**Kick-off: 200 W low-inertia AC servo motor**

Builders of pick-and-place, packaging and assembly machines need a small motor for axes that start and stop all day. We plan 100,000 a year at a factory cost of about US$60. The machines hold their own loads when the power is off.

**Performance**
- 200 W at 3000 r/min: 0.64 N m continuous, 1.9 N m peak, 5000 r/min at most.
- The customer's 200 V class amplifier gives 1.3 A continuous and 3.9 A peak.
- Rotor inertia: 0.30 × 10⁻⁴ kg m² or less.
- Continuous duty at 40 °C, bolted to the machine. Winding rise within class B, 80 K.
- Shaft load: 245 N across, 25 mm ahead of the mounting face, with 98 N along the shaft either way. Bearing life 20,000 h at 3000 r/min.
- Position feedback: 17 bits a turn, within 2 minutes of arc, over a serial link with a 5 V, 0.2 A supply.

**Fits to**
- The 60 mm servo frame: 60 mm square, four M5 screws on a 70 mm circle, pilot 50 h7 × 3 mm, shaft 14 h6 × 30 mm.
- Existing cable sets, both on one side. The power plug has four M2 screws on 20.4 × 12 mm. The encoder plug has two M2 screws 14.6 mm apart.

**Limits**
- 100 mm behind the mounting face; 48 mm from the axis to the highest point, as shipped.
- 1.1 kg.
- IP65, except where the shaft leaves. Many motors drive gearheads, whose oil must not get in.

**Making it**
We are a normal motor maker, with machining, presswork, winding, plastics and board assembly. Suppliers cover castings, forgings, extrusions, sintered parts, springs, rubber, optics, plating and fasteners.

The designer's answer:

## What 200 W in a 60 mm square asks

200 W at 3000 r/min (314 rad/s) is 0.64 N m. The current is fixed at 1.3 A, so the magnets and turns must give that torque. The shaft load hangs ahead of both bearings, and the limits on length, inertia and mass each rule out an easy layout. The machines hold their own loads, so there is no brake.

| Choice | Taken | Rejected | Why it loses |
|---|---|---|---|
| Winding | one coil on each of 12 teeth, 4.3 mm beyond the stack | distributed coils, about 12 mm beyond | adds 15 mm: 104 mm long, limit 100 |
| Core | separate teeth, wound open | closed ring, needle-wound | neighbouring coils are 1 mm apart; a needle needs about 1.5 |
| Rotor | 31.8 mm magnets, 25 long | 38 mm, 17.5 long, same torque | inertia about 0.32 × 10⁻⁴, limit 0.30 |
| Body | compound moulded round the winding | extruded aluminium housing | runs cooler, but needs boring, potting and a separate socket seat; cost decides |
| Brackets | die-cast aluminium | die-cast zinc | about 0.2 kg more: 1.18 kg, limit 1.1 |
| Encoder | built on the motor's shaft | closed unit with its own bearings, about 40 mm | ends at 102 mm, and costs more |
| Connectors | low rectangular sockets | round screw connectors, about 25 mm high | don't take the cable sets' M2 screws, and reach 55 mm above the axis, limit 48 |

## Torque from 1.3 A

Ten magnets, 25 × 7.5 × 2.9 mm, face twelve teeth. The core is 56 mm across with a 33 mm bore. The wrapped rotor is 32.2 mm across, which leaves a 0.4 mm running gap. Each tooth carries 78 turns of 0.375 mm wire, and four coils in series make a phase.

I expect 55 V a phase at 3000 r/min. Then 3 × 55 V × 1.3 A / 314 rad/s = 0.68 N m, less about 0.03 for friction. At 5000 r/min the back-EMF between lines is 55 × 5/3 × √3 = 159 V. The winding's resistance and inductance add to that; whether the amplifier's 200 V class covers the sum must be worked out before release.

At that speed each 3.65 g magnet pulls outward with about 14 N. Its two ends are glued to the balance plates; on the 34 mm² that the plates cover, that is 0.4 MPa, and glass tape holds it as well.

Inertia in 10⁻⁴ kg m²: magnets and core 0.16, shaft 0.04, aluminium balance plates, bearing rings and encoder parts 0.03; together 0.23.

## A path for the heat

A phase has 3.5 Ω, so the copper makes 3 × 1.3² × 3.5 = 18 W cold and about 24 W hot. Moulding compound conducts poorly, so a 0.6 mm steel ring surrounds the core and runs the body's full 38.5 mm, but for a gap at the rear that lets the power socket's board out. It stands 0.05 mm proud at each end, and the four tie screws clamp it metal to metal between the brackets.

The same ring closes the twelve teeth by a 0.06 mm shrink fit and carries earth to core and brackets. At 200 °C it grows by about 0.12 mm, enough to drop over them.

## A load ahead of both bearings

The bearings' middles are 12.8 and 62.5 mm behind the mounting face. The front one carries 245 × 87.5 / 49.7 = 431 N, the rear one 186 N.

- **Front: 6202.** The 14 mm output end makes 15 mm the next bearing bore. With 7.65 kN rating, life is (7650/431)³ million turns, or 31,000 h. A 6002 (5.6 kN) would give 12,000 h.
- **Rear: 6201.** It also takes the thrust: 98 N plus 60 N from the spring. The equivalent load is about 380 N, again about 31,000 h.
- **Shaft.** 245 N × 37.8 mm is 9.3 N m at the front bearing, or 28 MPa in 15 mm of C45. Tripled for notches it is 84 MPa; the steel bears about 250 in rotating bending.

The rear bearing is fixed, between a lip and a screwed retainer. The front one slides against a wave washer, so heat can lengthen the shaft freely.

## Seventeen bits behind a warm bracket

A glass disc with 512 lines, each divided by 256, gives 131,072 steps. Off-centre by 0.003 mm at the 13.3 mm track, it errs by 0.8 minute of arc. Machined fits can't promise that, so the disc is nudged true on the turning shaft and then glued.

The encoder base stands on faces turned with the bearing seat. A dust ring closes the space round the disc and holds the emitter.

## Water, oil and wires

O-rings seal both ends of the stator body, inside the tie screws' circle. A third seals the cover, squeezed by about 22%. A fluoro-rubber lip seal faces the gearhead; at 5000 r/min its lip runs at 3.9 m/s.

A ring-shaped board joins the 24 coil pins into three phases and carries the power socket, which is moulded in. Five wires link the encoder socket to the main board. Their sleeve lies in a loop, so the cover can stand 30 mm off while the plug goes in.

## Pieces at 100,000 a year

| Pieces | Material | Process | What it asks of the shape |
|---|---|---|---|
| Brackets | A380 | die casting, then turning; the rear one painted before turning | 3° core draft, 0.4 mm stock on turned faces |
| Core sheets | M400-50A | stamping, interlocked in the die | pierced last sheet to part the packs |
| Support ring | DC01 | pierced strip, wrapped, welded, tinned | one constant thickness |
| Stator body | bakelite | transfer moulding, spigots turned | bore widens from its middle |
| Insulators | PBT-GF30 V0 | injection moulding | flat parting face on the stack |
| Slot liners | PET | hot-formed film | open channel |
| Coil pins | brass C260 | heading, tinned | plain pin, chamfered ends |
| Shaft | C45 | turned, hardened, ground | relief grooves at the ground seats |
| Balance plates | aluminium 5052-H32 | stamping, reaming | flat rings |
| Retainer | S355 | stamping, zinc | flat |
| Encoder hub | aluminium 6061-T6 | turning | bore and disc seat cut together |
| Encoder base | PPS-GF40 | injection moulding | cored pillars |
| Dust ring | PBT-GF30 | injection moulding | drafted wall |
| Cover, platform | PBT-GF30 V0 | injection moulding | tower on a slide, platform welded on |
| Boards | FR4 | etched, assembled | a tab on the wiring board for the power socket |
| Caps; label and warning sign | TPE; PET | moulding; die cutting | soft grip; flat, the sign's picture pierced |

Bearings, seals, magnets, wire, disc, emitter, sockets and screws are bought.

## Assembly without pressing through the balls

1. Wind the teeth, ring them, solder on the board, mould the body and turn its spigots.
2. Build the rotor and press on the front bearing. At 35 mm it can't pass the 33 mm bore, so the stator goes on from behind.
3. Stand the shaft on its output end. Press on the rear bearing, already held in its bracket, by its inner ring; then the encoder hub.
4. Lower this into the front bracket, tighten the tie screws and fit the oil seal.
5. Fit the encoder base, align the disc, then add the main board and cover.

For service, four screws free the cover. The oil seal is reached from the front. A failed winding means a new stator.

## Check against the brief

| Target | Verdict |
|---|---|
| 0.64 / 1.9 N m at 1.3 / 3.9 A | to be tested; about 0.65 and 1.97 expected, a thin margin: first work out the 55 V for hot magnets, which lose about 0.1% a kelvin; a shortfall needs a longer stack |
| 5000 r/min | to be tested |
| Inertia 0.30 × 10⁻⁴ | met: 0.23 |
| Rise 80 K | to be tested; about 70 K expected |
| Shaft loads, 20,000 h | fatigue life met: about 31,000 h at both bearings; grease life near 95 °C isn't shown, and needs the bearing maker's figures |
| 17 bits, 2 minutes, 5 V at 0.2 A | to be tested; side load on the bearings adds to the disc's 0.8 minute, and a 0.0046 mm shift uses up the rest. C3 play can exceed that: calculate it, then choose closer play or a second detector opposite if needed |
| Frame and plug interfaces | met: 60 mm square, 70 mm circle, pilot 50 h7 × 3, shaft 14 h6 × 30; M2 threads at 20.4 × 12 and 14.6 mm |
| 100 mm long, 48 mm high | met: 88.5, and 42.6 over the caps |
| 1.1 kg | met: 0.98 |
| IP65, oil | to be tested |
| US$60 | not costed; casting, stamping, moulding and the shaft-built encoder serve it |

One trade-off remains: the moulded body costs some cooling and can't be rewound. Two points stay open. An outward pull above the spring's 60 N, such as the brief's 98 N, shifts the rotor by the rear bearing's play; the buyer must say whether it may. If not, the spring must push with more than 98 N, and the bearings' life be worked out again. The encoder sits on a bracket that may reach 95 °C; its chips, emitter and glue have no heat ratings yet, and must be chosen for it.

Metal that hot burns a hand at a touch, and the cover's screws go into it. So a yellow hot-surface sign, 12.7 mm wide, sits above the label; the black body shows through its pierced picture. The mounting instructions, not yet written, must require a guard against touch, and cooling before service; the machine builders have still to agree.

design.py (build123d, millimetres) builds the pieces and their assembly, and ends with product, the parts list, where each made piece names the folder of its shop programs. Its other words: bodies: what moves as one, the first standing still; joins: how the copies of a body hold; joints: a tree, each at 0 in the pose drawn; cables: drawn only; order: each copy with the way it comes from, and how far; show: about six seconds of the product at work; stands: false if it is held, hung or bolted down; mounted: what a wall, door or bench holds; carries: the load of its use; yearly: how many are made in a year; spec: the ratings, loads, sizes and flows of such a product; drives: what moves each axis; tools: tool points with their payload; tolerances: datums, sizes and fits that matter, by piece. Part 1 of 2:

FILE: design.py
"""200 W AC servo motor in a 60 mm frame: 12 teeth, 10 poles, oil seal, optical encoder, no brake.

Pieces on the axis are drawn with Z toward the rear, Y toward the sockets and X toward the label.
Sizes named ..._AT are distances behind the flange face."""

import functools
import math

from build123d import *


def tan(degrees):
    return math.tan(math.radians(degrees))


def polar(radius, degrees):
    return radius * math.cos(math.radians(degrees)), radius * math.sin(math.radians(degrees))


# Frame
FRAME, RECESS, RECESS_R, EDGE_R = 60, 10.2, 5, 0.8
FRONT_L, STATOR_L, REAR_L, COVER_L = 17.5, 38.5, 6.5, 26
STATOR_AT = FRONT_L
REAR_AT = STATOR_AT + STATOR_L
COVER_AT = REAR_AT + REAR_L
FRONT_DRAFT, STATOR_DRAFT, REAR_DRAFT, COVER_DRAFT = 1.2, 0.5, 1.8, 1
CORE_DRAFT, RIM_DRAFT, STOCK, CAST_R, LEAD_IN = 3, 1, 0.4, 0.8, 0.4
SCREW_CIRCLE, COVER_SCREW_ANGLE = 62.4, 32
TIE_ANGLE = 90 - COVER_SCREW_ANGLE
M3, M3_DRILL, M3_CLEAR = 3, 2.5, 3.4
M25, M25_DRILL, M25_CLEAR = 2.5, 2.05, 2.9
DRILL_POINT = 118

# Mounting face of the 60 mm servo frame: four M5 on a 70 circle, pilot 50 h7, shaft 14 h6 x 30
FLANGE_T, FLANGE_R, BOLT_CIRCLE, BOLT_HOLE = 7, 4, 70, 5.8
PILOT_D, PILOT_H = 49.99, 3
SHAFT_D, SHAFT_OUT = 13.995, 30
PILOT_BAND, SHAFT_BAND, PILOT_RUNOUT = [-0.015, 0.01], [-0.006, 0.005], 0.02

# Seal and bearings: with 245 N across the shaft and 98 N along it, each bearing is rated for 31,000 hours at 3000 r/min
SEAL_D, SEAL_W, SEAL_FLOOR_AT = 37, 7, 4.3  # shaft seal 15 x 37 x 7
FRONT_BEARING = 15, 21.4, 22, 35, 11  # 6202: bore, inner ring, outer ring's bore, outside, width
REAR_BEARING = 12, 18.4, 19, 32, 10  # 6201
BALL_D, BALL_PLAY, BEARING_EDGE = 5.95, 0.04, 0.3
WAVE_D, WAVE_BORE, WAVE_T, WAVE_H, WAVE_AT = 34.6, 29, 0.4, 1.7, 5.6
FRONT_BEARING_AT, REAR_BEARING_AT = WAVE_AT + WAVE_H, 57.5
SEAT_PLAY = 0.01  # H6 seats for the outer rings
NIP = 0.2  # the rear outer ring stands so far out of its seat, and 0.08 at its narrowest: the retainer always bears on it
SPIGOT_D, SPIGOT_BORE, SPIGOT_H, SPIGOT_PLAY, RECESS_DEPTH = 52, 48, 2.5, 0.03, 3  # the spigots set the two bearings in line
FACE_RING, FACE_GROOVE = (54, 1), (1.45, 1.1)  # O-ring's bore and cord; leg and depth of its triangular groove
COVER_RING, COVER_GROOVE = (46.5, 1.5), (46.8, 2, 1.6)  # groove's root, width and distance from the face

# Front bracket's inside
WEB_BORE, FRONT_BOSS_D, BOSS_RELIEF, POCKET_FLOOR_AT = 26, 41, 0.3, 5
RIBS, RIB_T, RIB_TOP_AT = 8, 2, 13.5
TIE_THREAD, TIE_DRILLED = 10.5, 12.5

# Rear bracket's inside, from its joint face. The bearing goes in from the encoder's side; retainer and encoder base's feet lie in the collar's bore.
SEAT_FLOOR = REAR_BEARING_AT - REAR_AT
DECK = SEAT_FLOOR + REAR_BEARING[4] - NIP
REAR_FLOOR, REAR_BOSS_D, LIP_BORE = 3.4, 37, 28
COLLAR_D, COLLAR_BORE, COLLAR_TOP, PAD_D = 48.8, 44.8, 13, 8
INNER_CIRCLE, MOUNT_ANGLE, RETAINER_CIRCLE, RETAINER_ANGLE, CLOCK_ANGLE = 39, 90, 38, 30, 48
MOUNT_THREAD, MOUNT_DRILLED = 4.9, 6.3
CLOCK_D, CLOCK_L, CLOCK_IN, CLOCK_PRESS, CLOCK_DRILL, CLOCK_DRILLED = 2.5, 8, 4, 0.02, 2.3, 4.6  # the dowel that clocks retainer and base
RETAINER_T, RETAINER_BORE, RETAINER_PLAY, RETAINER_R = 1.5, 25, 0.2, 1
SMALL_HEAD_D, SMALL_HEAD_H, SMALL_WASHER_T = 4.5, 1.7, 0.6  # JIS B 1188
RETAINER_SCREW_L, BASE_SCREW_L, HUB_SCREW_L = 6, 8, 8

# Stator core: twelve separate teeth. The die stacks each one, locking sheet to sheet by half-sheared pegs, and pierces the last sheet.
TEETH, SHEETS, SHEET_T = 12, 50, 0.5
STACK, CORE_AT = SHEETS * SHEET_T, 23.2
HALF_PITCH = 180 / TEETH
CORE_D, BORE_D, YOKE_Y, TOOTH_W, SHOE_W, SHOE_Y, NECK_Y = 56, 33, 24.2, 4.6, 7, 16.9, 17.6
JOINT_CIRCLE, JOINT_R, PEG_Y, PEG_D, PEG_L, JOINT_PLAY, PEG_PLAY = 53, 0.7, 25.3, 1.5, 2, 0.03, 0.15
LOCK_D, LOCK_H, TOOTH_LOCKS = 1.2, 0.25, ((0, 18.5), (0, 22.8))

# Winding: 78 turns of 0.375 wire on each tooth give 3.5 ohms a phase, 0.68 N m at 1.3 A and 2 N m at 3.9 A.
# The wire is 0.434 over its grade 2 enamel; seven layers are 2.7 high, and the coil's room holds 80 turns.
WIRE_D, COIL_BUILD, COIL_GAP = 0.375, 2.8, 1
LINER_T, LINER_R, LINER_LAP, YOKE_LEG = 0.25, 0.25, 1, 4  # the liner's leg is measured from the tooth's flank
COIL_FROM, COIL_Y, DRUM_W = NECK_Y + LINER_T, YOKE_Y - LINER_T, TOOTH_W + 2 * LINER_T
SHOE_SLOPE = math.degrees(math.atan2(NECK_Y - SHOE_Y, (SHOE_W - TOOTH_W) / 2))
SADDLE_R, CHEEK_H, INNER_CHEEK_H, CHEEK_T, CHEEK_W, CHEEK_DRAFT = 0.5, 4.6, 3.6, 2.4, 11.4, 0.5
SADDLE_H = LINER_LAP + SADDLE_R
PIN_D, PIN_L, PIN_X, PIN_SEAT, NOTCH_W, NOTCH_FLOOR, WRAP_H = 0.8, 5.6, 3.4, 0.8, 1.9, 2.7, 1.3
PIN_Y, PIN_PRESS = YOKE_Y + CHEEK_T / 2, 0.01

# Wiring board
WIRING_AT = CORE_AT + STACK + CHEEK_H
BOARD_T, WIRING_D, WIRING_BORE, PIN_HOLE, TAIL_OUT = 1.2, 54.2, 36, 1.2, 0.6
TAB_X, TAB_TOP, TAB_R, EARTH_LOBE = (-13.4, 1), 32.3, 1, 2.4

# Support ring: a steel sleeve that is shrunk on the core and reaches from bracket to bracket. At the rated load the winding rises 70 K.
BAND_T, BAND_SHRINK, BAND_PROUD = 0.6, 0.06, 0.05  # its ends stand proud of the moulding
BAND_BORE = CORE_D - BAND_SHRINK
GAP_ANGLES, GAP_AT = (84, 129), WIRING_AT - 1.5  # the gap for the board's tab
FLOW_D, FLOW_ANGLE, FLOW_AT = 3, 45, (20.8, 52.2)  # the compound flows through these holes, and keys into them
EARTH_ANGLE, FINGER_W, FINGER_HOLE = 120, 1.4, 1.8
EARTH_XY = polar((BAND_BORE + BAND_T) / 2, EARTH_ANGLE)

# Stator body's inside
BODY_FROM, BODY_TO = STATOR_AT + BAND_PROUD, REAR_AT - BAND_PROUD
BODY_BORE, TIE_HOLE, BORE_DRAFT, BODY_MIDDLE_AT = 33.1, 3.2, 0.6, STATOR_AT + STATOR_L / 2
FILM_FROM = 20  # inside this radius the compound lies 0.8 thick or more between each coil's end and the wiring board
FRONT_RELIEF, REAR_RELIEF = (36, 1.2), (38, 0.3)  # diameter and depth of the room for the front bearing and for the rear boss

# Power socket on its pad
POWER_X, POWER_AT, POWER_PAD_W, POWER_PAD_L, POWER_PAD_TOP, PAD_R = -6.2, 47.2, 26.6, 18, 33.6, 0.4
INSERT_PITCH, INSERT_D, INSERT_L, M2 = (20.4, 12), 3, 4, 2
POWER_W, POWER_L, POWER_H, POWER_R = 14.4, 7, 5.5, 1
POWER_FOOT, CONTACT_PITCH, CONTACT_Y = 29.8, 3.2, 30.6
KEYWAY_W, KEYWAY_DEPTH, EARTH_LEAD = 2, 1, 1

# Rotor
POLES, MAGNET_Y, MAGNET_W, MAGNET_EDGE, MAGNET_CROWN, ROTOR_D, WRAP_T = 10, 13, 7.5, 1.1, 7, 31.8, 0.2
NIB_D, NEST_W, ROTOR_BORE, ROTOR_PRESS, PLATE_D, PLATE_T = 28.2, 7.6, 16, 0.04, 31, 2.5
ROTOR_LOCK_CIRCLE, ROTOR_LOCKS = 21, 5
SHOULDER_D, NECK_D, STUB_D, STUB_END_AT, JOURNAL_FIT = 19, 15.5, 7, 73.5, 0.005
SEAL_LEAD, SEAT_LEAD, RELIEF_W, RELIEF_DEPTH, END_CHAMFER = 1, 2.5, 1.1, 0.25, 0.5
CENTRE_D, CENTRE_PILOT, CENTRE_DEPTH, STUB_THREAD, STUB_DRILLED = 4, 2, 4.5, 6.5, 8.5

# Encoder
DECK_AT = REAR_AT + DECK
HUB_AT = REAR_BEARING_AT + REAR_BEARING[4]
HUB_FLANGE_D, HUB_FLANGE_T, HUB_SEAT, HUB_L, HUB_DEPTH, HUB_PRESS = 17, 1.2, 6.3, 9, 6.5, 0.015
DISC_D, DISC_BORE, DISC_T, DISC_ADJUST = 32, 12, 1, 0.1  # the room in which the disc is set true on the running shaft
ENCODER_D, BASE_T, BASE_BORE, BASE_PLAY, PILOT_PLAY = 47, 2, 19.4, 0.2, 0.04
FOOT_W, FOOT_FROM, FOOT_H, FOOT_ROOM, HEAD_HOLE, HEAD_SUNK = 6.4, 16.6, 2, 0.4, 5.2, 0.6
BASE_AT = DECK_AT + FOOT_H
PILLAR_D, PILLAR_H, PILLAR_ANGLE, PILLAR_HOLE, PILLAR_DEPTH, PILLAR_CORE = 5, 9.5, 0, 1.9, 7, 2.4
RING_BORE, RING_GAP, KEY_W, KEY_H, KEY_ANGLE = 44.4, 0.2, 4, 1.5, 180
TRACK_Y, ARM_T, HOLDER_D, HOLDER_H = -13.3, 1.5, 7.8, 5.2  # the light beam passes the disc at TRACK_Y
LED_D, LED_FLANGE_D, LED_FLANGE_T, LED_CAN_H, LED_H, LED_LENS_D = 4.7, 5.4, 0.3, 4.2, 5, 4  # TO-46 can with a lens
LED_PITCH, LED_LEAD, LED_TAIL, LED_HOLE, LED_OFF, LED_PLAY = 2.54, 0.45, 2.5, 0.7, 0.5, 0.1  # it stands off the board
DETECTOR_T, DETECTOR_X, DETECTOR_Y, DETECTOR_D, DOWEL_D = 1, (-6, 12), -9.9, 43.4, 1.5
DOWELS, DETECTOR_ADJUST = ((-4.2, -14.4), (9.6, -12.3)), 0.2  # the room in which the detector is set on its track
STACKER_XY, STACKER_PITCH, STACKER_PIN, STACKER_HOLE, STACKER_BAR = (7.8, -17.6), 1.27, 0.4, 0.65, (3.8, 3, 1)
STACKER_SOCKET, STACKER_IN, CONTACT_GRIP = (4.2, 3.1, 4.4), 3, 0.02
MAIN_AT, BOARD_HOLE = BASE_AT + BASE_T + PILLAR_H, 2.5
HEADER_XY, HEADER, HEADER_WALL, WAYS, WAY_PITCH, PLUG_OUT, PLUG_GRIP = (8, 14), (9.5, 4.05, 4.25), 0.6, 5, 1.25, 2.5, 0.04  # JST GH

# Harness: five wires in a sleeve that is set in a loop, and held by a clip in the cover
CORE_WIRE_D, SLEEVE_D, SLEEVE_BORE, SLEEVE_AT, SLEEVE_Y, SLEEVE_X = 0.8, 2.6, 2.2, 85.4, (4, 10), 15
LOOP_R = 3 * SLEEVE_D
CLIP_T, CLIP_L, CLIP_H, CLIP_Y, CLIP_GRIP = 1, 5, 2.8, 6, 0.3
PORT_X, PORT_AT = 10, MAIN_AT + BOARD_T + 0.2  # the only way from the cup into the tower lies behind the main board

# Encoder cover, with the tower and platform of its socket
COVER_D, COVER_WALL, COVER_R, COVER_FLANGE_D, COVER_FLANGE_T = 52.4, 1.6, 0.8, 58.4, 1.4
EAR_H, EAR_FROM, EAR_FOOT_FROM, HEAD_ROOM = 4.3, 13.3, 10.4, 6.8
TOWER_X, TOWER_AT, TOWER_FOOT, TOWER_TOP, TOWER_WALL, TOWER_R = (-2.5, 20.3), (67.4, 87.3), 14, 29.3, 1.7, 1
ENCODER_X, ENCODER_AT, SKEW = 9.4, 77, 8
PLATFORM = (-11, 14.2), (-11, -11.9), (3.5, -14.4), (13, -14.4), (13, 14.2)  # corners, about the socket's middle
PLATFORM_T, PLATFORM_R, LAND, LAND_R, LAND_H, LAND_NOTCH = 3, 3, (19.4, 25), 4, 0.4, (1.3, 8)
LIP_H, WINDOW, WINDOW_PLAY = 1.5, (10, 14), 0.4
SOCKET, SOCKET_H, SOCKET_R, SOCKET_FLANGE, SOCKET_FLANGE_T = (13.6, 18.6), 4.2, 1.5, (17.8, 23), 0.5
SOCKET_ROW, SOCKET_PITCH, SOCKET_TAIL, SOCKET_MOUTH = 1.5, 2, 1, (10, 10.6)
PLUG_SCREW_PITCH, PLUG_THREAD = 14.6, 3.6  # the plug's two M2 screws

# Shipping caps: length, width, corner radius, side's height, side's draft, edge radius, height of the peak
POWER_CAP = 10.4, 18, 2.4, 6.8, 5, 1.6, 2.2
ENCODER_CAP = 16.4, 21.6, 3.2, 5.8, 2, 2.5, 2.2
CAP_GRIP = 0.4
CAP_RIM_R = 0.9  # the encoder cap's rim rolls in
PEAK = (0.6, 0.22), (0.34, 0.62), (0.2, 0.9), (0.08, 1)  # the drip on each roof: shares of its width and height

LABEL_W, LABEL_H, LABEL_R, LABEL_T, LABEL_AT, LABEL_Y = 27.5, 25, 1.5, 0.1, 32.3, -6
SIGN_D, SIGN_R, SIGN_Y, SIGN_LINE = 16, 0.8, 11.3, 0.7  # the hot-surface sign, above the label
SIGN_BAR, SIGN_WAVE, SIGN_PITCH = (6.4, -2.4), (3.2, -1.2), 1.8  # length and place of its bar and of its three waves
SEMS_HEAD_D, SEMS_HEAD_H, SPRING_WASHER_T, PLAIN_WASHER_T, TIE_L, COVER_SCREW_L = 5.5, 2, 0.7, 0.5, 55, 10

ON_FLOOR = Align.CENTER, Align.CENTER, Align.MIN
HANGING = Align.CENTER, Align.CENTER, Align.MAX


# ---------------------------------------------------------------- shared outlines


def half_section(*points):
    """A section through the axis, from (radius, z) points."""
    with BuildSketch(Plane.XZ) as section:
        with BuildLine():
            Polyline(*points, close=True)
        make_face()
    return section.sketch


def frame_outline(z=0, inset=0):
    """The body's section: a square whose corners are recessed for the key of the mounting screws."""
    across = FRAME - 2 * inset
    with BuildSketch(Plane.XY.offset(z)) as outline:
        Rectangle(across, across - 2 * RECESS)
        Rectangle(across - 2 * RECESS, across)
        corners = outline.vertices().sort_by_distance((0, 0, 0))
        fillet(corners[4:], EDGE_R - inset)
        fillet(outline.vertices().sort_by_distance((0, 0, 0))[:4], RECESS_R + inset)
    return outline.sketch


def facing_up(x, y, z):
    """A plane that looks toward the sockets' side, with its x across the motor."""
    return Plane((x, y, z), x_dir=(1, 0, 0), z_dir=(0, 1, 0))


def blind_hole(thread, drill, thread_depth, drill_depth):
    """A tapped blind hole that runs down from z = 0."""
    tip = drill_depth + drill / 2 / tan(DRILL_POINT / 2)
    with BuildPart() as hole:
        revolve(half_section((0, 0), (thread / 2, 0), (thread / 2, -thread_depth), (drill / 2, -thread_depth),
                             (drill / 2, -drill_depth), (0, -tip)), Axis.Z)
    return hole.part


def ring(outside, bore, height):
    with BuildPart() as part:
        with BuildSketch():
            Circle(outside / 2)
            Circle(bore / 2, mode=Mode.SUBTRACT)
        extrude(amount=height)
    return part.part


def spots(circle, count, angle):
    return [polar(circle / 2, angle + 360 / count * k) for k in range(count)]


# ---------------------------------------------------------------- brackets

CLAMPS = spots(RETAINER_CIRCLE, 3, RETAINER_ANGLE)
MOUNTS = spots(INNER_CIRCLE, 3, MOUNT_ANGLE)
CLOCK_XY = polar(RETAINER_CIRCLE / 2, CLOCK_ANGLE)


@functools.cache
def front_casting():
    """The front bracket as it leaves the die, parted at the flange face."""
    top, nose, lean = FRONT_L + STOCK, -PILOT_H - STOCK, tan(CORE_DRAFT)
    seal, seat, web = SEAL_D / 2 - STOCK, FRONT_BEARING[3] / 2 - STOCK, WEB_BORE / 2 - STOCK
    seal_floor, seat_floor = SEAL_FLOOR_AT - STOCK, WAVE_AT + STOCK
    with BuildPart() as pocket:
        with BuildSketch(Plane.XZ) as section:
            outer, inner, slope = SPIGOT_D / 2 - STOCK, FRONT_BOSS_D / 2, (top - POCKET_FLOOR_AT) * lean
            Polygon((inner, top), (inner + slope, POCKET_FLOOR_AT), (outer - slope, POCKET_FLOOR_AT), (outer, top), align=None)
            fillet(section.vertices().group_by(Axis.Y)[0], CAST_R)
        revolve(axis=Axis.Z)
        with BuildSketch(Plane.XY.offset(POCKET_FLOOR_AT)):
            with PolarLocations((inner + outer) / 2, RIBS):
                Rectangle(2 * (outer - inner), RIB_T + 2 * (RIB_TOP_AT - POCKET_FLOOR_AT) * lean)
        extrude(amount=RIB_TOP_AT - POCKET_FLOOR_AT, taper=CORE_DRAFT, mode=Mode.SUBTRACT)
    with BuildPart() as casting:
        with BuildSketch(Plane.XY.offset(-STOCK)):
            RectangleRounded(FRAME, FRAME, FLANGE_R)
        extrude(amount=FLANGE_T + STOCK, taper=FRONT_DRAFT)
        extrude(frame_outline(FLANGE_T, (FLANGE_T + STOCK) * tan(FRONT_DRAFT)), amount=top - FLANGE_T, taper=FRONT_DRAFT)
        with Locations((0, 0, nose)):
            Cone(PILOT_D / 2 + STOCK, PILOT_D / 2 + STOCK + PILOT_H * lean, PILOT_H, align=ON_FLOOR)
        revolve(half_section((0, nose), (seal, nose), (seal - (seal_floor - nose) * lean, seal_floor), (web, seal_floor),
                             (web - (seat_floor - seal_floor) * lean, seat_floor), (seat - (top - seat_floor) * lean, seat_floor),
                             (seat, top), (0, top)), Axis.Z, mode=Mode.SUBTRACT)
        add(pocket.part, mode=Mode.SUBTRACT)
    return casting.part


def make_front_bracket():
    seal, seat, web = SEAL_D / 2, (FRONT_BEARING[3] + SEAT_PLAY) / 2, WEB_BORE / 2
    pilot, recess, boss_end = PILOT_D / 2, SPIGOT_D / 2, FRONT_L - BOSS_RELIEF
    pocket, beyond = (FRONT_BOSS_D + SPIGOT_D) / 4, FRONT_L + 1
    with BuildPart() as bracket:
        add(front_casting())
        # flange face, pilot, seal bore, bearing seat and the recess for the stator's spigot
        revolve(half_section(
            (0, -PILOT_H - 1), (FRAME, -PILOT_H - 1), (FRAME, 0), (pilot, 0), (pilot, LEAD_IN - PILOT_H), (pilot - LEAD_IN, -PILOT_H),
            (seal + LEAD_IN, -PILOT_H), (seal, LEAD_IN - PILOT_H), (seal, SEAL_FLOOR_AT), (web, SEAL_FLOOR_AT), (web, WAVE_AT),
            (seat, WAVE_AT), (seat, boss_end - LEAD_IN), (seat + LEAD_IN, boss_end), (pocket, boss_end),
            (pocket, FRONT_L - RECESS_DEPTH), (recess, FRONT_L - RECESS_DEPTH), (recess, FRONT_L - LEAD_IN),
            (recess + LEAD_IN, FRONT_L), (FRAME, FRONT_L), (FRAME, beyond), (0, beyond)), Axis.Z, mode=Mode.SUBTRACT)
        with PolarLocations(BOLT_CIRCLE / 2, 4, 45):
            Hole(BOLT_HOLE / 2)
        with Locations((0, 0, FRONT_L)), PolarLocations(SCREW_CIRCLE / 2, 4, TIE_ANGLE):
            add(blind_hole(M3, M3_DRILL, TIE_THREAD, TIE_DRILLED), mode=Mode.SUBTRACT)
    return bracket.part


@functools.cache
def rear_casting():
    """The rear bracket as it leaves the die, parted at its joint face."""
    top, deck, seat_floor, lean = COLLAR_TOP + STOCK, DECK + STOCK, SEAT_FLOOR + STOCK, tan(CORE_DRAFT)
    recess, seat, lip = SPIGOT_D / 2 - STOCK, REAR_BEARING[3] / 2 - STOCK, LIP_BORE / 2 - STOCK
    boss, collar, collar_bore = REAR_BOSS_D / 2, COLLAR_D / 2 + STOCK, COLLAR_BORE / 2 - STOCK
    rise, pad_h, slope = top - REAR_L, deck - REAR_L, (REAR_FLOOR + STOCK) * lean
    with BuildPart() as casting:
        extrude(frame_outline(-STOCK), amount=REAR_L + STOCK, taper=REAR_DRAFT)
        with Locations((0, 0, REAR_L)):
            Cone(collar + rise * lean, collar, rise, align=ON_FLOOR)
        with BuildSketch(Plane.XZ) as channel:
            Polygon((0, top), (0, deck), (boss, deck), (boss + pad_h * lean, REAR_L), (collar_bore - rise * lean, REAR_L), (collar_bore, top), align=None)
            fillet(channel.vertices().group_by(Axis.Y)[0], CAST_R)
        revolve(axis=Axis.Z, mode=Mode.SUBTRACT)
        with Locations((0, 0, REAR_L)), Locations(*MOUNTS, *CLAMPS, CLOCK_XY):
            Cone(PAD_D / 2 + pad_h * lean, PAD_D / 2, pad_h, align=ON_FLOOR)
        revolve(half_section((0, -STOCK), (lip - (seat_floor + STOCK) * lean, -STOCK), (lip, seat_floor),
                             (seat - (deck - seat_floor) * lean, seat_floor), (seat, deck), (0, deck)), Axis.Z, mode=Mode.SUBTRACT)
        with BuildSketch(Plane.XZ) as pocket:
            Polygon((boss, -STOCK), (recess, -STOCK), (recess - slope, REAR_FLOOR), (boss + slope, REAR_FLOOR), align=None)
            fillet(pocket.vertices().group_by(Axis.Y)[-1], CAST_R)
        revolve(axis=Axis.Z, mode=Mode.SUBTRACT)
    return casting.part


def make_rear_bracket():
    recess, seat, lip, pocket = SPIGOT_D / 2, (REAR_BEARING[3] + SEAT_PLAY) / 2, LIP_BORE / 2, (REAR_BOSS_D + SPIGOT_D) / 4
    collar, pilot, beyond = COLLAR_D / 2, COLLAR_BORE / 2, COLLAR_TOP + 1
    root, groove, groove_from = COVER_GROOVE[0] / 2, COVER_GROOVE[1], REAR_L + COVER_GROOVE[2]
    with BuildPart() as bracket:
        add(rear_casting())
        # joint face and recess; bearing seat, deck and the encoder's pilot; the cover's collar with its O-ring groove
        revolve(half_section(
            (0, -1), (FRAME, -1), (FRAME, 0), (recess + LEAD_IN, 0), (recess, LEAD_IN), (recess, RECESS_DEPTH), (pocket, RECESS_DEPTH),
            (pocket, 0), (lip, 0), (lip, SEAT_FLOOR), (seat, SEAT_FLOOR), (seat, DECK - LEAD_IN), (seat + LEAD_IN, DECK), (pilot, DECK),
            (pilot, COLLAR_TOP - LEAD_IN), (pilot + LEAD_IN, COLLAR_TOP), (collar - LEAD_IN, COLLAR_TOP), (collar, COLLAR_TOP - 2 * LEAD_IN),
            (collar, groove_from + groove), (root, groove_from + groove), (root, groove_from), (collar, groove_from),
            (collar, REAR_L), (FRAME, REAR_L), (FRAME, beyond), (0, beyond)), Axis.Z, mode=Mode.SUBTRACT)
        with PolarLocations(SCREW_CIRCLE / 2, 4, TIE_ANGLE):
            Hole(M3_CLEAR / 2)
        with PolarLocations(SCREW_CIRCLE / 2, 4, COVER_SCREW_ANGLE):
            Hole(M3 / 2)
        with Locations((0, 0, DECK)):
            with Locations(*MOUNTS, *CLAMPS):
                add(blind_hole(M25, M25_DRILL, MOUNT_THREAD, MOUNT_DRILLED), mode=Mode.SUBTRACT)
            with Locations(CLOCK_XY):
                add(blind_hole(CLOCK_D - CLOCK_PRESS, CLOCK_DRILL, CLOCK_IN, CLOCK_DRILLED), mode=Mode.SUBTRACT)
    return bracket.part


def make_retainer():
    """It lies on the rear bearing's outer ring, centred by the collar's bore and clocked by the dowel; the encoder base's feet pass its notches."""
    with BuildPart() as retainer:
        with BuildSketch() as outline:
            Circle((COLLAR_BORE - RETAINER_PLAY) / 2)
            with PolarLocations(FOOT_FROM - FOOT_ROOM, 3, MOUNT_ANGLE):
                Rectangle(COLLAR_BORE / 2, FOOT_W + 2 * FOOT_ROOM, align=(Align.MIN, Align.CENTER), mode=Mode.SUBTRACT)
            fillet(outline.vertices(), RETAINER_R)
            Circle(RETAINER_BORE / 2, mode=Mode.SUBTRACT)
        extrude(amount=RETAINER_T)
        with Locations(*CLAMPS):
            Hole(M25_CLEAR / 2)
        with Locations(CLOCK_XY):
            Hole((CLOCK_D + RETAINER_PLAY) / 2)
    return retainer.part


def make_dowel():
    with BuildPart() as dowel:
        Cylinder(CLOCK_D / 2, CLOCK_L, align=ON_FLOOR)
        chamfer(dowel.edges().filter_by(GeomType.CIRCLE), CLOCK_D / 10)
    return dowel.part


# ---------------------------------------------------------------- stator: a tooth stands on +Y, its stack starts at z = 0


def tooth_outline():
    """Yoke, tooth and shoe of one segment."""
    foot, edge = BORE_D / 2 - 1, CORE_D / 2 + 1
    with BuildSketch() as outline:
        with BuildLine():
            Polyline((0, foot), (SHOE_W / 2, foot), (SHOE_W / 2, SHOE_Y), (TOOTH_W / 2, NECK_Y), (TOOTH_W / 2, YOKE_Y),
                     (YOKE_Y * tan(HALF_PITCH), YOKE_Y), (edge * tan(HALF_PITCH), edge), (0, edge))
            mirror(about=Plane.YZ)
        make_face()
        Circle(CORE_D / 2, mode=Mode.INTERSECT)
        Circle(BORE_D / 2, mode=Mode.SUBTRACT)
        fillet([v for v in outline.vertices() if math.isclose(abs(v.X), TOOTH_W / 2)], LINER_R + LINER_T)
    return outline.sketch


def lamination(outline, locks, last=False):
    """A sheet with half-sheared pegs that press into the pits of the next. The last sheet of a pack is pierced there instead."""
    with BuildPart() as sheet:
        extrude(outline, amount=SHEET_T)
        with Locations(*locks):
            Cylinder(LOCK_D / 2, SHEET_T if last else LOCK_H, align=ON_FLOOR, mode=Mode.SUBTRACT)
            if not last:
                with Locations((0, 0, SHEET_T)):
                    Cylinder(LOCK_D / 2, LOCK_H, align=ON_FLOOR)
    return sheet.part


def segment_outline():
    with BuildSketch() as outline:
        add(tooth_outline())
        with Locations(polar(JOINT_CIRCLE / 2, 90 + HALF_PITCH)):
            Circle(JOINT_R - JOINT_PLAY)  # rib
        with Locations(polar(JOINT_CIRCLE / 2, 90 - HALF_PITCH)):
            Circle(JOINT_R, mode=Mode.SUBTRACT)  # groove for the neighbour's rib
        with Locations((0, PEG_Y)):
            Circle(PEG_D / 2, mode=Mode.SUBTRACT)
    return outline.sketch


def make_stator_sheet():
    return lamination(segment_outline(), TOOTH_LOCKS)


def make_stator_end_sheet():
    return lamination(segment_outline(), TOOTH_LOCKS, last=True)


def make_support_ring():
    """Shrunk on at 200 C, it draws the twelve yoke joints shut and earths the core. The tie screws clamp its ends between the brackets,
    metal on metal, so it leads earth and heat to both. Its finger is soldered into the wiring board's earth track."""
    with BuildPart() as band:
        add(ring(BAND_BORE + 2 * BAND_T, BAND_BORE, STATOR_L))
        for z, finger in (GAP_AT, True), (WIRING_AT + BOARD_T + TAIL_OUT, False):
            with BuildSketch(Plane.XY.offset(z - STATOR_AT)):
                Polygon((0, 0), *(polar(FRAME, angle) for angle in GAP_ANGLES), align=None)
                if finger:
                    with Locations(EARTH_XY):
                        Rectangle(4 * BAND_T, FINGER_W, rotation=EARTH_ANGLE, mode=Mode.SUBTRACT)
            extrude(amount=STATOR_L, mode=Mode.SUBTRACT)
        with Locations(*((0, 0, z - STATOR_AT) for z in FLOW_AT)), PolarLocations(BAND_BORE / 2, 4, FLOW_ANGLE):
            Cylinder(FLOW_D / 2, 4 * BAND_T, rotation=(0, 90, 0), mode=Mode.SUBTRACT)
    return band.part


LINER_NECK, LINER_ROOT = Vector(DRUM_W / 2, NECK_Y + LINER_T * tan(45 - SHOE_SLOPE / 2)), Vector(DRUM_W / 2, COIL_Y)  # inside its two folds


def make_slot_liner():
    """Film folded to a channel over yoke, flank and shoe; it laps both insulators. It ends at the shoe's tip, so the compound fills
    the slot's whole mouth as a wedge, and lies 1 mm thick between the tip and the nearest turn. Drawn about the middle of the stack."""
    tip, neck, root = Vector(SHOE_W / 2, SHOE_Y), Vector(TOOTH_W / 2, NECK_Y), Vector(TOOTH_W / 2, YOKE_Y)
    with BuildPart() as liner:
        with BuildSketch() as section:
            Polygon(neck, tip, tip + polar(LINER_T, 90 - SHOE_SLOPE), LINER_NECK, LINER_ROOT, root + (YOKE_LEG, -LINER_T),
                    root + (YOKE_LEG, 0), root, align=None)
            for corners, radius in ((neck, root), LINER_R + LINER_T), ((LINER_NECK, LINER_ROOT), LINER_R):
                fillet([section.vertices().sort_by_distance(corner)[0] for corner in corners], radius)
        extrude(amount=STACK / 2 + LINER_LAP, both=True)
    return liner.part


def cheeks():
    """The insulator's inner and outer coil supports, each with its height. They are flush with shoe and yoke, for the liner to lap."""
    with BuildSketch() as inner:
        add(tooth_outline())
        Rectangle(CORE_D, 2 * NECK_Y, mode=Mode.INTERSECT)
    with BuildSketch() as outer:
        with Locations((0, PIN_Y)):
            Rectangle(CHEEK_W, CHEEK_T)
    return (inner.sketch, INNER_CHEEK_H), (outer.sketch, CHEEK_H)


def make_insulator():
    with BuildPart() as insulator:
        for outline, height in cheeks():
            extrude(outline, amount=height, taper=CHEEK_DRAFT)
        with BuildSketch(facing_up(0, NECK_Y - SADDLE_R, 0)) as saddle:
            Rectangle(TOOTH_W, SADDLE_H, align=(Align.CENTER, Align.MAX))
            fillet(saddle.vertices().group_by(Axis.Y)[0], SADDLE_R)
        extrude(amount=YOKE_Y - NECK_Y + 2 * SADDLE_R)
        with Locations((0, PEG_Y)):
            Cylinder((PEG_D - PEG_PLAY) / 2, PEG_L, align=HANGING)
        with Locations((PIN_X, PIN_Y, NOTCH_FLOOR), (-PIN_X, PIN_Y, NOTCH_FLOOR)):
            Box(NOTCH_W, 2 * CHEEK_T, CHEEK_H, align=ON_FLOOR, mode=Mode.SUBTRACT)
            Cylinder((PIN_D - PIN_PRESS) / 2, NOTCH_FLOOR - PIN_SEAT, align=HANGING, mode=Mode.SUBTRACT)
    return insulator.part


def coil_outline(y, build=0):
    """The coil's section at y, build thick all round its drum."""
    with BuildSketch(facing_up(0, y, 0)) as outline:
        RectangleRounded(DRUM_W + 2 * build, STACK + 2 * (SADDLE_H + build), SADDLE_R + build)
    return outline.sketch


def coil_body():
    """The coil's outside, about the middle of the stack. Toward the bore it thins, to keep COIL_GAP from its neighbour."""
    full_from = (DRUM_W / 2 + COIL_BUILD + COIL_GAP / 2 / math.cos(math.radians(HALF_PITCH))) / tan(HALF_PITCH)
    thinnest = COIL_BUILD - (full_from - COIL_FROM) * tan(HALF_PITCH)
    with BuildPart() as body:
        loft([coil_outline(COIL_FROM, thinnest), coil_outline(full_from, COIL_BUILD), coil_outline(COIL_Y, COIL_BUILD)], ruled=True)
    return body.part


def make_coil():
    # the turns are drawn as one body
    wrap_z = STACK / 2 + NOTCH_FLOOR
    with BuildPart() as coil:
        add(coil_body())
        extrude(coil_outline(COIL_FROM), amount=COIL_Y - COIL_FROM, mode=Mode.SUBTRACT)
        chamfer(coil.faces().sort_by(Axis.Y)[-1].inner_wires()[0].edges(), LINER_T)
        # start and finish leads, each wrapped round its pin
        with Locations((PIN_X, PIN_Y, wrap_z), (-PIN_X, PIN_Y, wrap_z)):
            Cylinder(PIN_D / 2 + WIRE_D, WRAP_H, align=ON_FLOOR)
            with Locations(Pos(0, 0, LINER_R) * Rot(90, 0, 0)):
                Cylinder(WIRE_D / 2, CHEEK_T, align=ON_FLOOR)
            Hole(PIN_D / 2, WRAP_H)
    return coil.part


def make_terminal_pin():
    with BuildPart() as pin:
        Cylinder(PIN_D / 2, PIN_L, align=ON_FLOOR)
        chamfer(pin.edges().filter_by(GeomType.CIRCLE), PIN_D / 8)
    return pin.part


COIL_PINS = [(Rot(0, 0, 360 / TEETH * k) * Pos(side * PIN_X, PIN_Y)).position for k in range(TEETH) for side in (1, -1)]
CONTACTS = [(POWER_X + CONTACT_PITCH * (k - 1.5), CONTACT_Y) for k in range(4)]  # earth, U, V, W


def wiring_outline():
    with BuildSketch() as outline:
        Circle(WIRING_D / 2)
        with Locations((TAB_X[0], TAB_TOP)):
            Rectangle(TAB_X[1] - TAB_X[0], TAB_TOP / 2, align=(Align.MIN, Align.MAX))
        with Locations(EARTH_XY):  # a lobe carries the earth track from the tab to the support ring's finger
            SlotCenterPoint(polar(EARTH_LOBE, 45), (0, 0), 2 * EARTH_LOBE)
        fillet([v for v in outline.vertices() if round(v.X, 3) in TAB_X or math.isclose(math.hypot(v.X, v.Y), WIRING_D / 2)], TAB_R)
        Circle(WIRING_BORE / 2, mode=Mode.SUBTRACT)
    return outline.sketch


def make_wiring_board():
    with BuildPart() as board:
        extrude(wiring_outline(), amount=BOARD_T)
        with Locations(*COIL_PINS, *CONTACTS):
            Hole(PIN_HOLE / 2)
        with Locations(EARTH_XY):
            Hole(FINGER_HOLE / 2)
    return board.part


def power_socket_block():
    """The power socket's outside with its four solder tails; z = 0 is its middle."""
    reach = WIRING_AT - POWER_AT
    with BuildPart() as block:
        with BuildSketch(facing_up(POWER_X, POWER_FOOT, 0)):
            RectangleRounded(POWER_W, POWER_L, POWER_R)
        extrude(amount=POWER_PAD_TOP + POWER_H - POWER_FOOT)
        with Locations((POWER_X, POWER_FOOT, 0)):
            Box(POWER_W, TAB_TOP - POWER_FOOT, reach, align=(Align.CENTER, Align.MIN, Align.MIN))
        with Locations((0, 0, reach)), Locations(*CONTACTS):
            Cylinder(PIN_D / 2, BOARD_T + TAIL_OUT, align=ON_FLOOR)
    return block.part


def make_power_socket():
    """A keyway in one side, at the earth contact's end, lets the plug on one way round only. The earth pin stands highest and meets first."""
    with BuildPart() as socket:
        add(power_socket_block())
        top = facing_up(POWER_X, POWER_PAD_TOP + POWER_H, 0)
        with BuildSketch(top):
            with Locations((-CONTACT_PITCH, POWER_L / 2)):
                Rectangle(KEYWAY_W, 2 * KEYWAY_DEPTH)
        extrude(amount=-POWER_H, mode=Mode.SUBTRACT)
        with BuildSketch(top):
            with GridLocations(CONTACT_PITCH, 0, 4, 1):
                Rectangle(CONTACT_PITCH - 1, POWER_L / 2)
                Circle(PIN_D / 2, mode=Mode.SUBTRACT)
        extrude(amount=1 - POWER_H, mode=Mode.SUBTRACT)
        with BuildSketch(top):
            with Locations(*((x - POWER_X, 0) for x, _ in CONTACTS[1:])):
                Circle(PIN_D)
        extrude(amount=-EARTH_LEAD, mode=Mode.SUBTRACT)
    return socket.part


def make_insert():
    with BuildPart() as insert:
        Cylinder(INSERT_D / 2, INSERT_L, align=HANGING)
        CounterSinkHole(M2 / 2, M2 / 2 + LEAD_IN / 2, INSERT_L - LEAD_IN, 90)
    return insert.part


INSERTS = [facing_up(POWER_X, POWER_PAD_TOP, POWER_AT).location * spot for spot in GridLocations(*INSERT_PITCH, 2, 2)]


@functools.cache
def wound_stator():
    """All that stands in the stator body's mould, as one solid: core, winding, ring, board, socket and inserts."""
    outward = Align.CENTER, Align.MIN, Align.CENTER
    with BuildPart() as tooth:
        extrude(tooth_outline(), amount=STACK / 2, both=True)
        for outline, height in cheeks():
            extrude(outline, amount=STACK / 2 + height, both=True)
        with Locations(Rot(), Rot(0, 180, 0)):
            add(make_slot_liner())
        add(coil_body())
        with Locations((PIN_X, PIN_Y, STACK / 2 + PIN_SEAT), (-PIN_X, PIN_Y, STACK / 2 + PIN_SEAT)):
            Cylinder(PIN_D / 2, PIN_L, align=ON_FLOOR)
        # the films of compound between the coil and its cheeks and board, and between neighbouring liners, are left out
        with Locations((0, SHOE_Y, 0)):
            Box(DRUM_W + 2 * LINER_R, NECK_Y - SHOE_Y + 2 * LINER_T, STACK + 2 * INNER_CHEEK_H, align=outward)
        with Locations((0, COIL_Y, 0)):
            Box(CHEEK_W, PIN_Y - COIL_Y, STACK + 2 * CHEEK_H, align=outward)
            Box(2 * YOKE_Y * tan(HALF_PITCH), LINER_T, STACK + 2 * LINER_LAP, align=outward)
            Box(DRUM_W + COIL_BUILD, COIL_Y - FILM_FROM, STACK / 2 + CHEEK_H, align=(Align.CENTER, Align.MAX, Align.MIN))
    with BuildPart() as stator:
        with Locations((0, 0, CORE_AT + STACK / 2)), PolarLocations(0, TEETH):
            add(tooth.part)
        add(Pos(0, 0, STATOR_AT) * make_support_ring())
        extrude(Pos(0, 0, WIRING_AT) * wiring_outline(), amount=BOARD_T)
        with Locations((0, 0, POWER_AT)):
            add(power_socket_block())
        with Locations(*INSERTS):
            Cylinder(INSERT_D / 2, INSERT_L, align=HANGING)
    return stator.part


@functools.cache
def stator_shell(stock=0):
    """The stator body's outside and its bore, with stock on its spigots; z = 0 is the flange face."""
    spigot, flare = (SPIGOT_D - SPIGOT_PLAY) / 2 + stock, STATOR_L / 2 * tan(BORE_DRAFT)
    band, (leg, depth) = BAND_BORE / 2, FACE_GROOVE
    with BuildPart() as shell:
        with BuildSketch(facing_up(POWER_X, FRAME / 2 - 1, REAR_AT)):
            Rectangle(POWER_PAD_W, 2 * POWER_PAD_L)
        extrude(amount=POWER_PAD_TOP - FRAME / 2 + 1, taper=RIM_DRAFT)
        fillet(shell.edges().filter_by_position(Axis.Y, FRAME / 2, FRAME), PAD_R)
        split(bisect_by=Plane.XY.offset(BODY_TO), keep=Keep.BOTTOM)
        extrude(frame_outline(BODY_TO), amount=BODY_FROM - BODY_TO, taper=STATOR_DRAFT)
        for joint, face, way, (relief, sunk) in (STATOR_AT, BODY_FROM, -1, FRONT_RELIEF), (REAR_AT, BODY_TO, 1, REAR_RELIEF):
            tip, floor = joint + way * SPIGOT_H, joint - way * depth
            revolve(half_section((SPIGOT_BORE / 2, face), (spigot, face), (spigot, tip - way * LEAD_IN), (spigot - LEAD_IN, tip),
                                 (SPIGOT_BORE / 2 + LEAD_IN, tip)), Axis.Z)
            # the groove's slope presses the O-ring against both the bracket and the support ring's bore
            revolve(half_section((band - leg, joint), (band, joint), (band, floor), (band - leg + depth, floor)), Axis.Z, mode=Mode.SUBTRACT)
            revolve(half_section((0, face), (relief / 2 + sunk * tan(CORE_DRAFT), face), (relief / 2, face - way * sunk), (0, face - way * sunk)),
                    Axis.Z, mode=Mode.SUBTRACT)
        # the bore and the tie screws' holes widen from the middle to both ends
        with Locations((0, 0, BODY_MIDDLE_AT)), Locations(Rot(), Rot(180, 0, 0)):
            Cone(BODY_BORE / 2, BODY_BORE / 2 + flare, STATOR_L / 2, align=ON_FLOOR, mode=Mode.SUBTRACT)
        with Locations((0, 0, BODY_MIDDLE_AT)), PolarLocations(SCREW_CIRCLE / 2, 4, TIE_ANGLE), Locations(Rot(), Rot(180, 0, 0)):
            Cone(TIE_HOLE / 2, TIE_HOLE / 2 + flare, STATOR_L / 2, align=ON_FLOOR, mode=Mode.SUBTRACT)
    return shell.part


@functools.cache
def make_stator_body():
    with BuildPart() as body:
        add(stator_shell())
        add(wound_stator(), mode=Mode.SUBTRACT)
    return body.part


def make_label():
    with BuildPart() as label:
        with BuildSketch():
            RectangleRounded(LABEL_W, LABEL_H, LABEL_R)
        extrude(amount=LABEL_T)
    return label.part


def make_warning_sign():
    """Hot surface: three waves over a bar, pierced in a yellow triangle. The black body shows through as the picture."""
    (bar, bar_y), (rise, wave_y), half = SIGN_BAR, SIGN_WAVE, SIGN_LINE / 2
    wave = [(polar(half, a)[1], rise * a / 360) for a in range(0, 361, 30)]
    with BuildPart() as sign:
        with BuildSketch() as outline:
            Polygon(*(polar(SIGN_D / 2, a) for a in (90, 210, 330)), align=None)
            fillet(outline.vertices(), SIGN_R)
            with Locations((0, bar_y)):
                Rectangle(bar, SIGN_LINE, mode=Mode.SUBTRACT)
            with Locations((0, wave_y)), GridLocations(SIGN_PITCH, 0, 3, 1):
                Polygon(*((x + half, y) for x, y in wave), *((x - half, y) for x, y in reversed(wave)), align=None, mode=Mode.SUBTRACT)
        extrude(amount=LABEL_T)
    return sign.part


# ---------------------------------------------------------------- rotor


def shaft_profile():
    """(radius, z) from the output end to the encoder's end, without the relief grooves."""
    out, front, rear = SHAFT_D / 2, (FRONT_BEARING[0] + JOURNAL_FIT) / 2, (REAR_BEARING[0] + JOURNAL_FIT) / 2
    seat, stub = (ROTOR_BORE + ROTOR_PRESS) / 2, (STUB_D + HUB_PRESS) / 2
    front_end, seat_from, seat_to = FRONT_BEARING_AT + FRONT_BEARING[4], CORE_AT - PLATE_T, CORE_AT + STACK + PLATE_T + LEAD_IN
    rear_end = HUB_AT - LEAD_IN / 2
    return [(out - END_CHAMFER, -SHAFT_OUT), (out, END_CHAMFER - SHAFT_OUT), (out, -PILOT_H), (front, SEAL_LEAD - PILOT_H),
            (front, front_end), (SHOULDER_D / 2, front_end), (SHOULDER_D / 2, seat_from), (seat, seat_from), (seat, seat_to),
            (NECK_D / 2, seat_to + SEAT_LEAD), (NECK_D / 2, REAR_BEARING_AT), (rear, REAR_BEARING_AT), (rear, rear_end - LEAD_IN),
            (rear - LEAD_IN, rear_end), (stub, rear_end), (stub, STUB_END_AT - LEAD_IN), (stub - LEAD_IN, STUB_END_AT)]


RELIEFS = [(FRONT_BEARING[0], FRONT_BEARING_AT + FRONT_BEARING[4] - RELIEF_W), (ROTOR_BORE, CORE_AT - PLATE_T),
           (REAR_BEARING[0], REAR_BEARING_AT)]  # the journal's diameter, and where its grinding relief starts


def make_shaft():
    with BuildPart() as shaft:
        revolve(half_section((0, -SHAFT_OUT), *shaft_profile(), (0, STUB_END_AT)), Axis.Z)
        for journal, z in RELIEFS:
            with Locations((0, 0, z)):
                add(ring(2 * SHOULDER_D, journal - 2 * RELIEF_DEPTH, RELIEF_W), mode=Mode.SUBTRACT)
        with Locations(Pos(0, 0, -SHAFT_OUT) * Rot(180, 0, 0)):
            CounterSinkHole(CENTRE_PILOT / 2, CENTRE_D / 2, CENTRE_DEPTH, 60)
        with Locations((0, 0, STUB_END_AT)):
            add(blind_hole(M3, M3_DRILL, STUB_THREAD, STUB_DRILLED), mode=Mode.SUBTRACT)
            CounterSinkHole(M3 / 2, CENTRE_D / 2, STUB_THREAD, 60)
    return shaft.part


ROTOR_LOCK_SPOTS = spots(ROTOR_LOCK_CIRCLE, ROTOR_LOCKS, 90 + 180 / POLES)


def rotor_outline():
    with BuildSketch() as outline:
        Circle(NIB_D / 2)
        with PolarLocations(MAGNET_Y, POLES, 90):
            Rectangle(MAGNET_W, NEST_W, align=(Align.MIN, Align.CENTER), mode=Mode.SUBTRACT)
        Circle(ROTOR_BORE / 2, mode=Mode.SUBTRACT)
    return outline.sketch


def make_rotor_sheet():
    return lamination(rotor_outline(), ROTOR_LOCK_SPOTS)


def make_rotor_end_sheet():
    return lamination(rotor_outline(), ROTOR_LOCK_SPOTS, last=True)


def make_magnet():
    """Loaf-shaped, with thin edges against cogging."""
    crown = polar(ROTOR_D / 2, 90 - MAGNET_CROWN)
    with BuildPart() as magnet:
        with BuildSketch():
            with BuildLine():
                top = CenterArc((0, 0), ROTOR_D / 2, 90, -MAGNET_CROWN)
                TangentArc(crown, (MAGNET_W / 2, MAGNET_Y + MAGNET_EDGE), tangent=top % 1)
                Polyline((MAGNET_W / 2, MAGNET_Y + MAGNET_EDGE), (MAGNET_W / 2, MAGNET_Y), (0, MAGNET_Y))
                mirror(about=Plane.YZ)
            make_face()
        extrude(amount=STACK, dir=(0, 0, 1))
    return magnet.part


def make_magnet_wrap():
    return ring(ROTOR_D + 2 * WRAP_T, ROTOR_D, STACK)


def make_balance_plate():
    return ring(PLATE_D, ROTOR_BORE, PLATE_T)


def make_inner_ring(bearing):
    bore, shoulder, _, outside, width = bearing
    with BuildPart() as inner:
        add(ring(shoulder, bore, width))
        with Locations((0, 0, width / 2)):
            Torus((bore + outside) / 4, (BALL_D + BALL_PLAY) / 2, mode=Mode.SUBTRACT)
    return inner.part


def make_outer_ring(bearing):
    # with its seals, and the row of balls as one ring
    bore, _, seal, outside, width = bearing
    with BuildPart() as outer:
        add(ring(outside, seal, width))
        chamfer(outer.edges().filter_by(GeomType.CIRCLE).sort_by(SortBy.RADIUS)[-2:], BEARING_EDGE)
        with Locations((0, 0, width / 2)):
            Torus((bore + outside) / 4, BALL_D / 2)
    return outer.part


def make_wave_washer():
    wave = (WAVE_H - WAVE_T) / 2
    rims = [Edge.make_spline([(*polar(d / 2, a), wave + polar(wave, 3 * a)[0]) for a in range(0, 360, 10)], periodic=True)
            for d in (WAVE_BORE, WAVE_D)]
    with BuildPart() as washer:
        extrude(Face.make_surface_from_curves(*rims), amount=WAVE_T, dir=(0, 0, 1))
    return washer.part

def make_oil_seal():
    """Its back lies on z = 0; the open side, with the garter spring, faces the oil."""
    shaft, rim = FRONT_BEARING[0] / 2, SEAL_D / 2
    case = (rim - 0.4, 0), (rim, 0.7), (rim, SEAL_W - 0.3), (rim - 0.3, SEAL_W), (rim - 2, SEAL_W), (rim - 2.3, 2)
    lip = (shaft + 2.9, 2), (shaft + 2.6, 5.4), (shaft + 3.2, 5.7), (shaft + 3, 6.3), (shaft + 0.9, 6.3), (shaft, 4.4), (shaft + 1.3, 2), (shaft + 1.5, 0)
    with BuildPart() as seal:
        revolve(half_section(*case, *lip), Axis.Z)
        with Locations((0, 0, 4.4)):
            Torus(shaft + 2.8, 0.6)
    return seal.part


def make_o_ring(bore, cord):
    with BuildPart() as o_ring:
        Torus((bore + cord) / 2, cord / 2)
    return o_ring.part


# ---------------------------------------------------------------- encoder


def make_encoder_hub():
    sleeve, flange, spigot, bore = NECK_D / 2, HUB_FLANGE_D / 2, (DISC_BORE - DISC_ADJUST) / 2, STUB_D / 2
    with BuildPart() as hub:
        revolve(half_section(
            (bore + LEAD_IN, 0), (sleeve, 0), (sleeve, HUB_SEAT - HUB_FLANGE_T), (flange, HUB_SEAT - HUB_FLANGE_T), (flange, HUB_SEAT),
            (spigot, HUB_SEAT), (spigot, HUB_L - LEAD_IN), (spigot - LEAD_IN, HUB_L), (M3_CLEAR / 2, HUB_L), (M3_CLEAR / 2, HUB_DEPTH),
            (bore, HUB_DEPTH), (bore, LEAD_IN)), Axis.Z)
    return hub.part


def make_code_disc():
    return ring(DISC_D, DISC_BORE, DISC_T)


PILLARS = spots(INNER_CIRCLE, 3, PILLAR_ANGLE)
STACKER_PINS = [(STACKER_XY[0] + STACKER_PITCH * i, STACKER_XY[1] + STACKER_PITCH * j) for i in (-1, 0, 1) for j in (-0.5, 0.5)]
LED_PINS = [(side * LED_PITCH / 2, TRACK_Y) for side in (-1, 1)]


def make_encoder_base():
    """Its three feet stand on the rear bracket's deck and fit the collar's bore, which are turned with the bearing's seat."""
    top, lean = BASE_T + PILLAR_H, tan(CHEEK_DRAFT)
    with BuildPart() as base:
        with BuildSketch():
            with PolarLocations(FOOT_FROM, 3, MOUNT_ANGLE):
                Rectangle(COLLAR_BORE / 2, FOOT_W, align=(Align.MIN, Align.CENTER))
            Circle((COLLAR_BORE - PILOT_PLAY) / 2, mode=Mode.INTERSECT)
        extrude(amount=-FOOT_H)
        chamfer(base.edges().group_by(Axis.Z)[0].filter_by(GeomType.CIRCLE), LEAD_IN / 2)
        revolve(half_section((BASE_BORE / 2, 0), (ENCODER_D / 2, 0), (ENCODER_D / 2, BASE_T), (BASE_BORE / 2 + LEAD_IN / 2, BASE_T)), Axis.Z)
        with Locations(*PILLARS):
            with Locations((0, 0, BASE_T)):
                Cone(PILLAR_D / 2, PILLAR_D / 2 - PILLAR_H * tan(RIM_DRAFT), PILLAR_H, align=ON_FLOOR)
            with Locations((0, 0, top)):
                Cone(PILLAR_HOLE / 2 - PILLAR_DEPTH * lean, PILLAR_HOLE / 2, PILLAR_DEPTH, align=HANGING, mode=Mode.SUBTRACT)
            Cone(PILLAR_CORE / 2, PILLAR_CORE / 2 - LEAD_IN / 2, top - PILLAR_DEPTH, align=ON_FLOOR, mode=Mode.SUBTRACT)
        with Locations((0, 0, BASE_T)), Locations(*DOWELS):
            Cylinder(DOWEL_D / 2, DETECTOR_T, align=ON_FLOOR)
        with Locations((0, 0, BASE_T)), Locations(*MOUNTS):
            CounterBoreHole(M25_CLEAR / 2, HEAD_HOLE / 2, HEAD_SUNK)
        with Locations(*CLAMPS):  # room for the heads of the retainer's screws
            Hole(HEAD_HOLE / 2)
        with BuildSketch(), Locations(CLOCK_XY):
            SlotOverall(CLOCK_D + LEAD_IN, CLOCK_D + PILOT_PLAY, rotation=CLOCK_ANGLE)
        extrude(amount=BASE_T, mode=Mode.SUBTRACT)
        with Locations((*STACKER_XY, 0)):  # room for the stacker's solder joints
            Box(STACKER_BAR[0] + 1, STACKER_BAR[1], BASE_T, align=ON_FLOOR, mode=Mode.SUBTRACT)
        with PolarLocations(RING_BORE / 2 - LEAD_IN, 1, KEY_ANGLE):  # notch for the dust ring's key
            Box(KEY_W, KEY_W + BASE_PLAY, BASE_T, align=(Align.MIN, Align.CENTER, Align.MIN), mode=Mode.SUBTRACT)
    return base.part


def make_dust_ring():
    """Bonded under the main board, it reaches to RING_GAP above the base."""
    outer, inner, beam, slope = ENCODER_D / 2, RING_BORE / 2, (LED_D + LED_PLAY) / 2, PILLAR_H * tan(RIM_DRAFT)
    with BuildPart() as dust_ring:
        revolve(half_section((inner, RING_GAP), (outer - slope, RING_GAP), (outer, PILLAR_H), (inner - slope, PILLAR_H)), Axis.Z)
        with BuildSketch(Plane.XY.offset(RING_GAP)):
            Circle(outer - slope)
            Circle(inner, mode=Mode.SUBTRACT)
            with PolarLocations(outer, 1, KEY_ANGLE):
                Rectangle(2 * KEY_W, KEY_W, mode=Mode.INTERSECT)
        extrude(amount=-KEY_H)
        with BuildSketch(Plane.XY.offset(PILLAR_H)):
            with Locations((0, TRACK_Y)):
                Rectangle(HOLDER_D - 1, (outer + inner) / 2 + TRACK_Y, align=(Align.CENTER, Align.MAX))
        extrude(amount=-ARM_T)
        with Locations((0, TRACK_Y, PILLAR_H)):
            Cone(HOLDER_D / 2 - HOLDER_H * tan(RIM_DRAFT), HOLDER_D / 2, HOLDER_H, align=HANGING)
            Cone(beam, beam + HOLDER_H * tan(CHEEK_DRAFT), HOLDER_H, align=HANGING, mode=Mode.SUBTRACT)
            Cylinder((LED_FLANGE_D + BASE_PLAY) / 2, LED_OFF + LED_FLANGE_T, align=HANGING, mode=Mode.SUBTRACT)
    return dust_ring.part


def make_emitter():
    """A point source behind a collimating lens. Over the 0.6 gap its beam spreads 0.02, an eighth of the period of the disc's 512 lines."""
    with BuildPart() as led:
        with BuildSketch(Plane.XZ):
            with BuildLine():
                Polyline((0, LED_H), (0, 0), (LED_FLANGE_D / 2, 0), (LED_FLANGE_D / 2, LED_FLANGE_T), (LED_D / 2, LED_FLANGE_T),
                         (LED_D / 2, LED_CAN_H), (LED_LENS_D / 2, LED_CAN_H))
                TangentArc((0, LED_H), (LED_LENS_D / 2, LED_CAN_H), tangent=(1, 0))
            make_face()
        revolve(axis=Axis.Z)
        with GridLocations(LED_PITCH, 0, 2, 1):
            Cylinder(LED_LEAD / 2, LED_TAIL, align=HANGING)
    return led.part


def detector_outline():
    with BuildSketch() as outline:
        with Locations((DETECTOR_X[0], DETECTOR_Y)):
            Rectangle(DETECTOR_X[1] - DETECTOR_X[0], DETECTOR_D / 2, align=(Align.MIN, Align.MAX))
        Circle(DETECTOR_D / 2, mode=Mode.INTERSECT)
        fillet(outline.vertices(), TAB_R)
    return outline.sketch


def make_detector_board():
    with BuildPart() as board:
        extrude(detector_outline(), amount=DETECTOR_T)
        with Locations(*DOWELS):
            Hole((DOWEL_D + DETECTOR_ADJUST) / 2)
        with Locations(*STACKER_PINS):
            Hole(STACKER_HOLE / 2)
    return board.part


def make_stacker():
    """Six pins in two bars, standing on the detector board's face."""
    mouth = PILLAR_H - DETECTOR_T - STACKER_SOCKET[2]
    with BuildPart() as stacker:
        with Locations((0, 0, 0), (0, 0, mouth - STACKER_BAR[2] - TAIL_OUT)):
            Box(*STACKER_BAR, align=ON_FLOOR)
        with Locations((0, 0, -DETECTOR_T - TAIL_OUT)), GridLocations(STACKER_PITCH, STACKER_PITCH, 3, 2):
            Box(STACKER_PIN, STACKER_PIN, TAIL_OUT + DETECTOR_T + mouth + STACKER_IN, align=ON_FLOOR)
    return stacker.part


def make_stacker_socket():
    """It hangs under the main board, which so lifts off the stacker."""
    with BuildPart() as socket:
        Box(*STACKER_SOCKET, align=HANGING)
        with GridLocations(STACKER_PITCH, STACKER_PITCH, 3, 2):
            Box(STACKER_PIN, STACKER_PIN, BOARD_T + TAIL_OUT, align=ON_FLOOR)
            with Locations((0, 0, -STACKER_SOCKET[2])):
                Box(STACKER_PIN - CONTACT_GRIP, STACKER_PIN - CONTACT_GRIP, STACKER_IN + TAIL_OUT, align=ON_FLOOR, mode=Mode.SUBTRACT)
    return socket.part


def make_main_board():
    with BuildPart() as board:
        Cylinder(ENCODER_D / 2, BOARD_T, align=ON_FLOOR)
        with Locations(*PILLARS):
            Hole(BOARD_HOLE / 2)
        with Locations(*STACKER_PINS):
            Hole(STACKER_HOLE / 2)
        with Locations(*LED_PINS):
            Hole(LED_HOLE / 2)
    return board.part


def plug_section(grip=0):
    """The harness plug's section, with the step that keys it."""
    wide, _, high = HEADER
    with BuildSketch(facing_up(0, HEADER[1] / 2 - HEADER_WALL, high / 2)) as section:
        Rectangle(wide - 2 * HEADER_WALL + grip, high - 2 * HEADER_WALL)
        with Locations((0, HEADER_WALL - high / 2)), GridLocations(wide - 2 * HEADER_WALL, 0, 2, 1):
            Rectangle(2 * WAY_PITCH, 2 * HEADER_WALL, mode=Mode.SUBTRACT)
    return section.sketch


def make_harness_header():
    with BuildPart() as header:
        Box(*HEADER, align=ON_FLOOR)
        extrude(plug_section(), amount=-HEADER[1], mode=Mode.SUBTRACT)
    return header.part
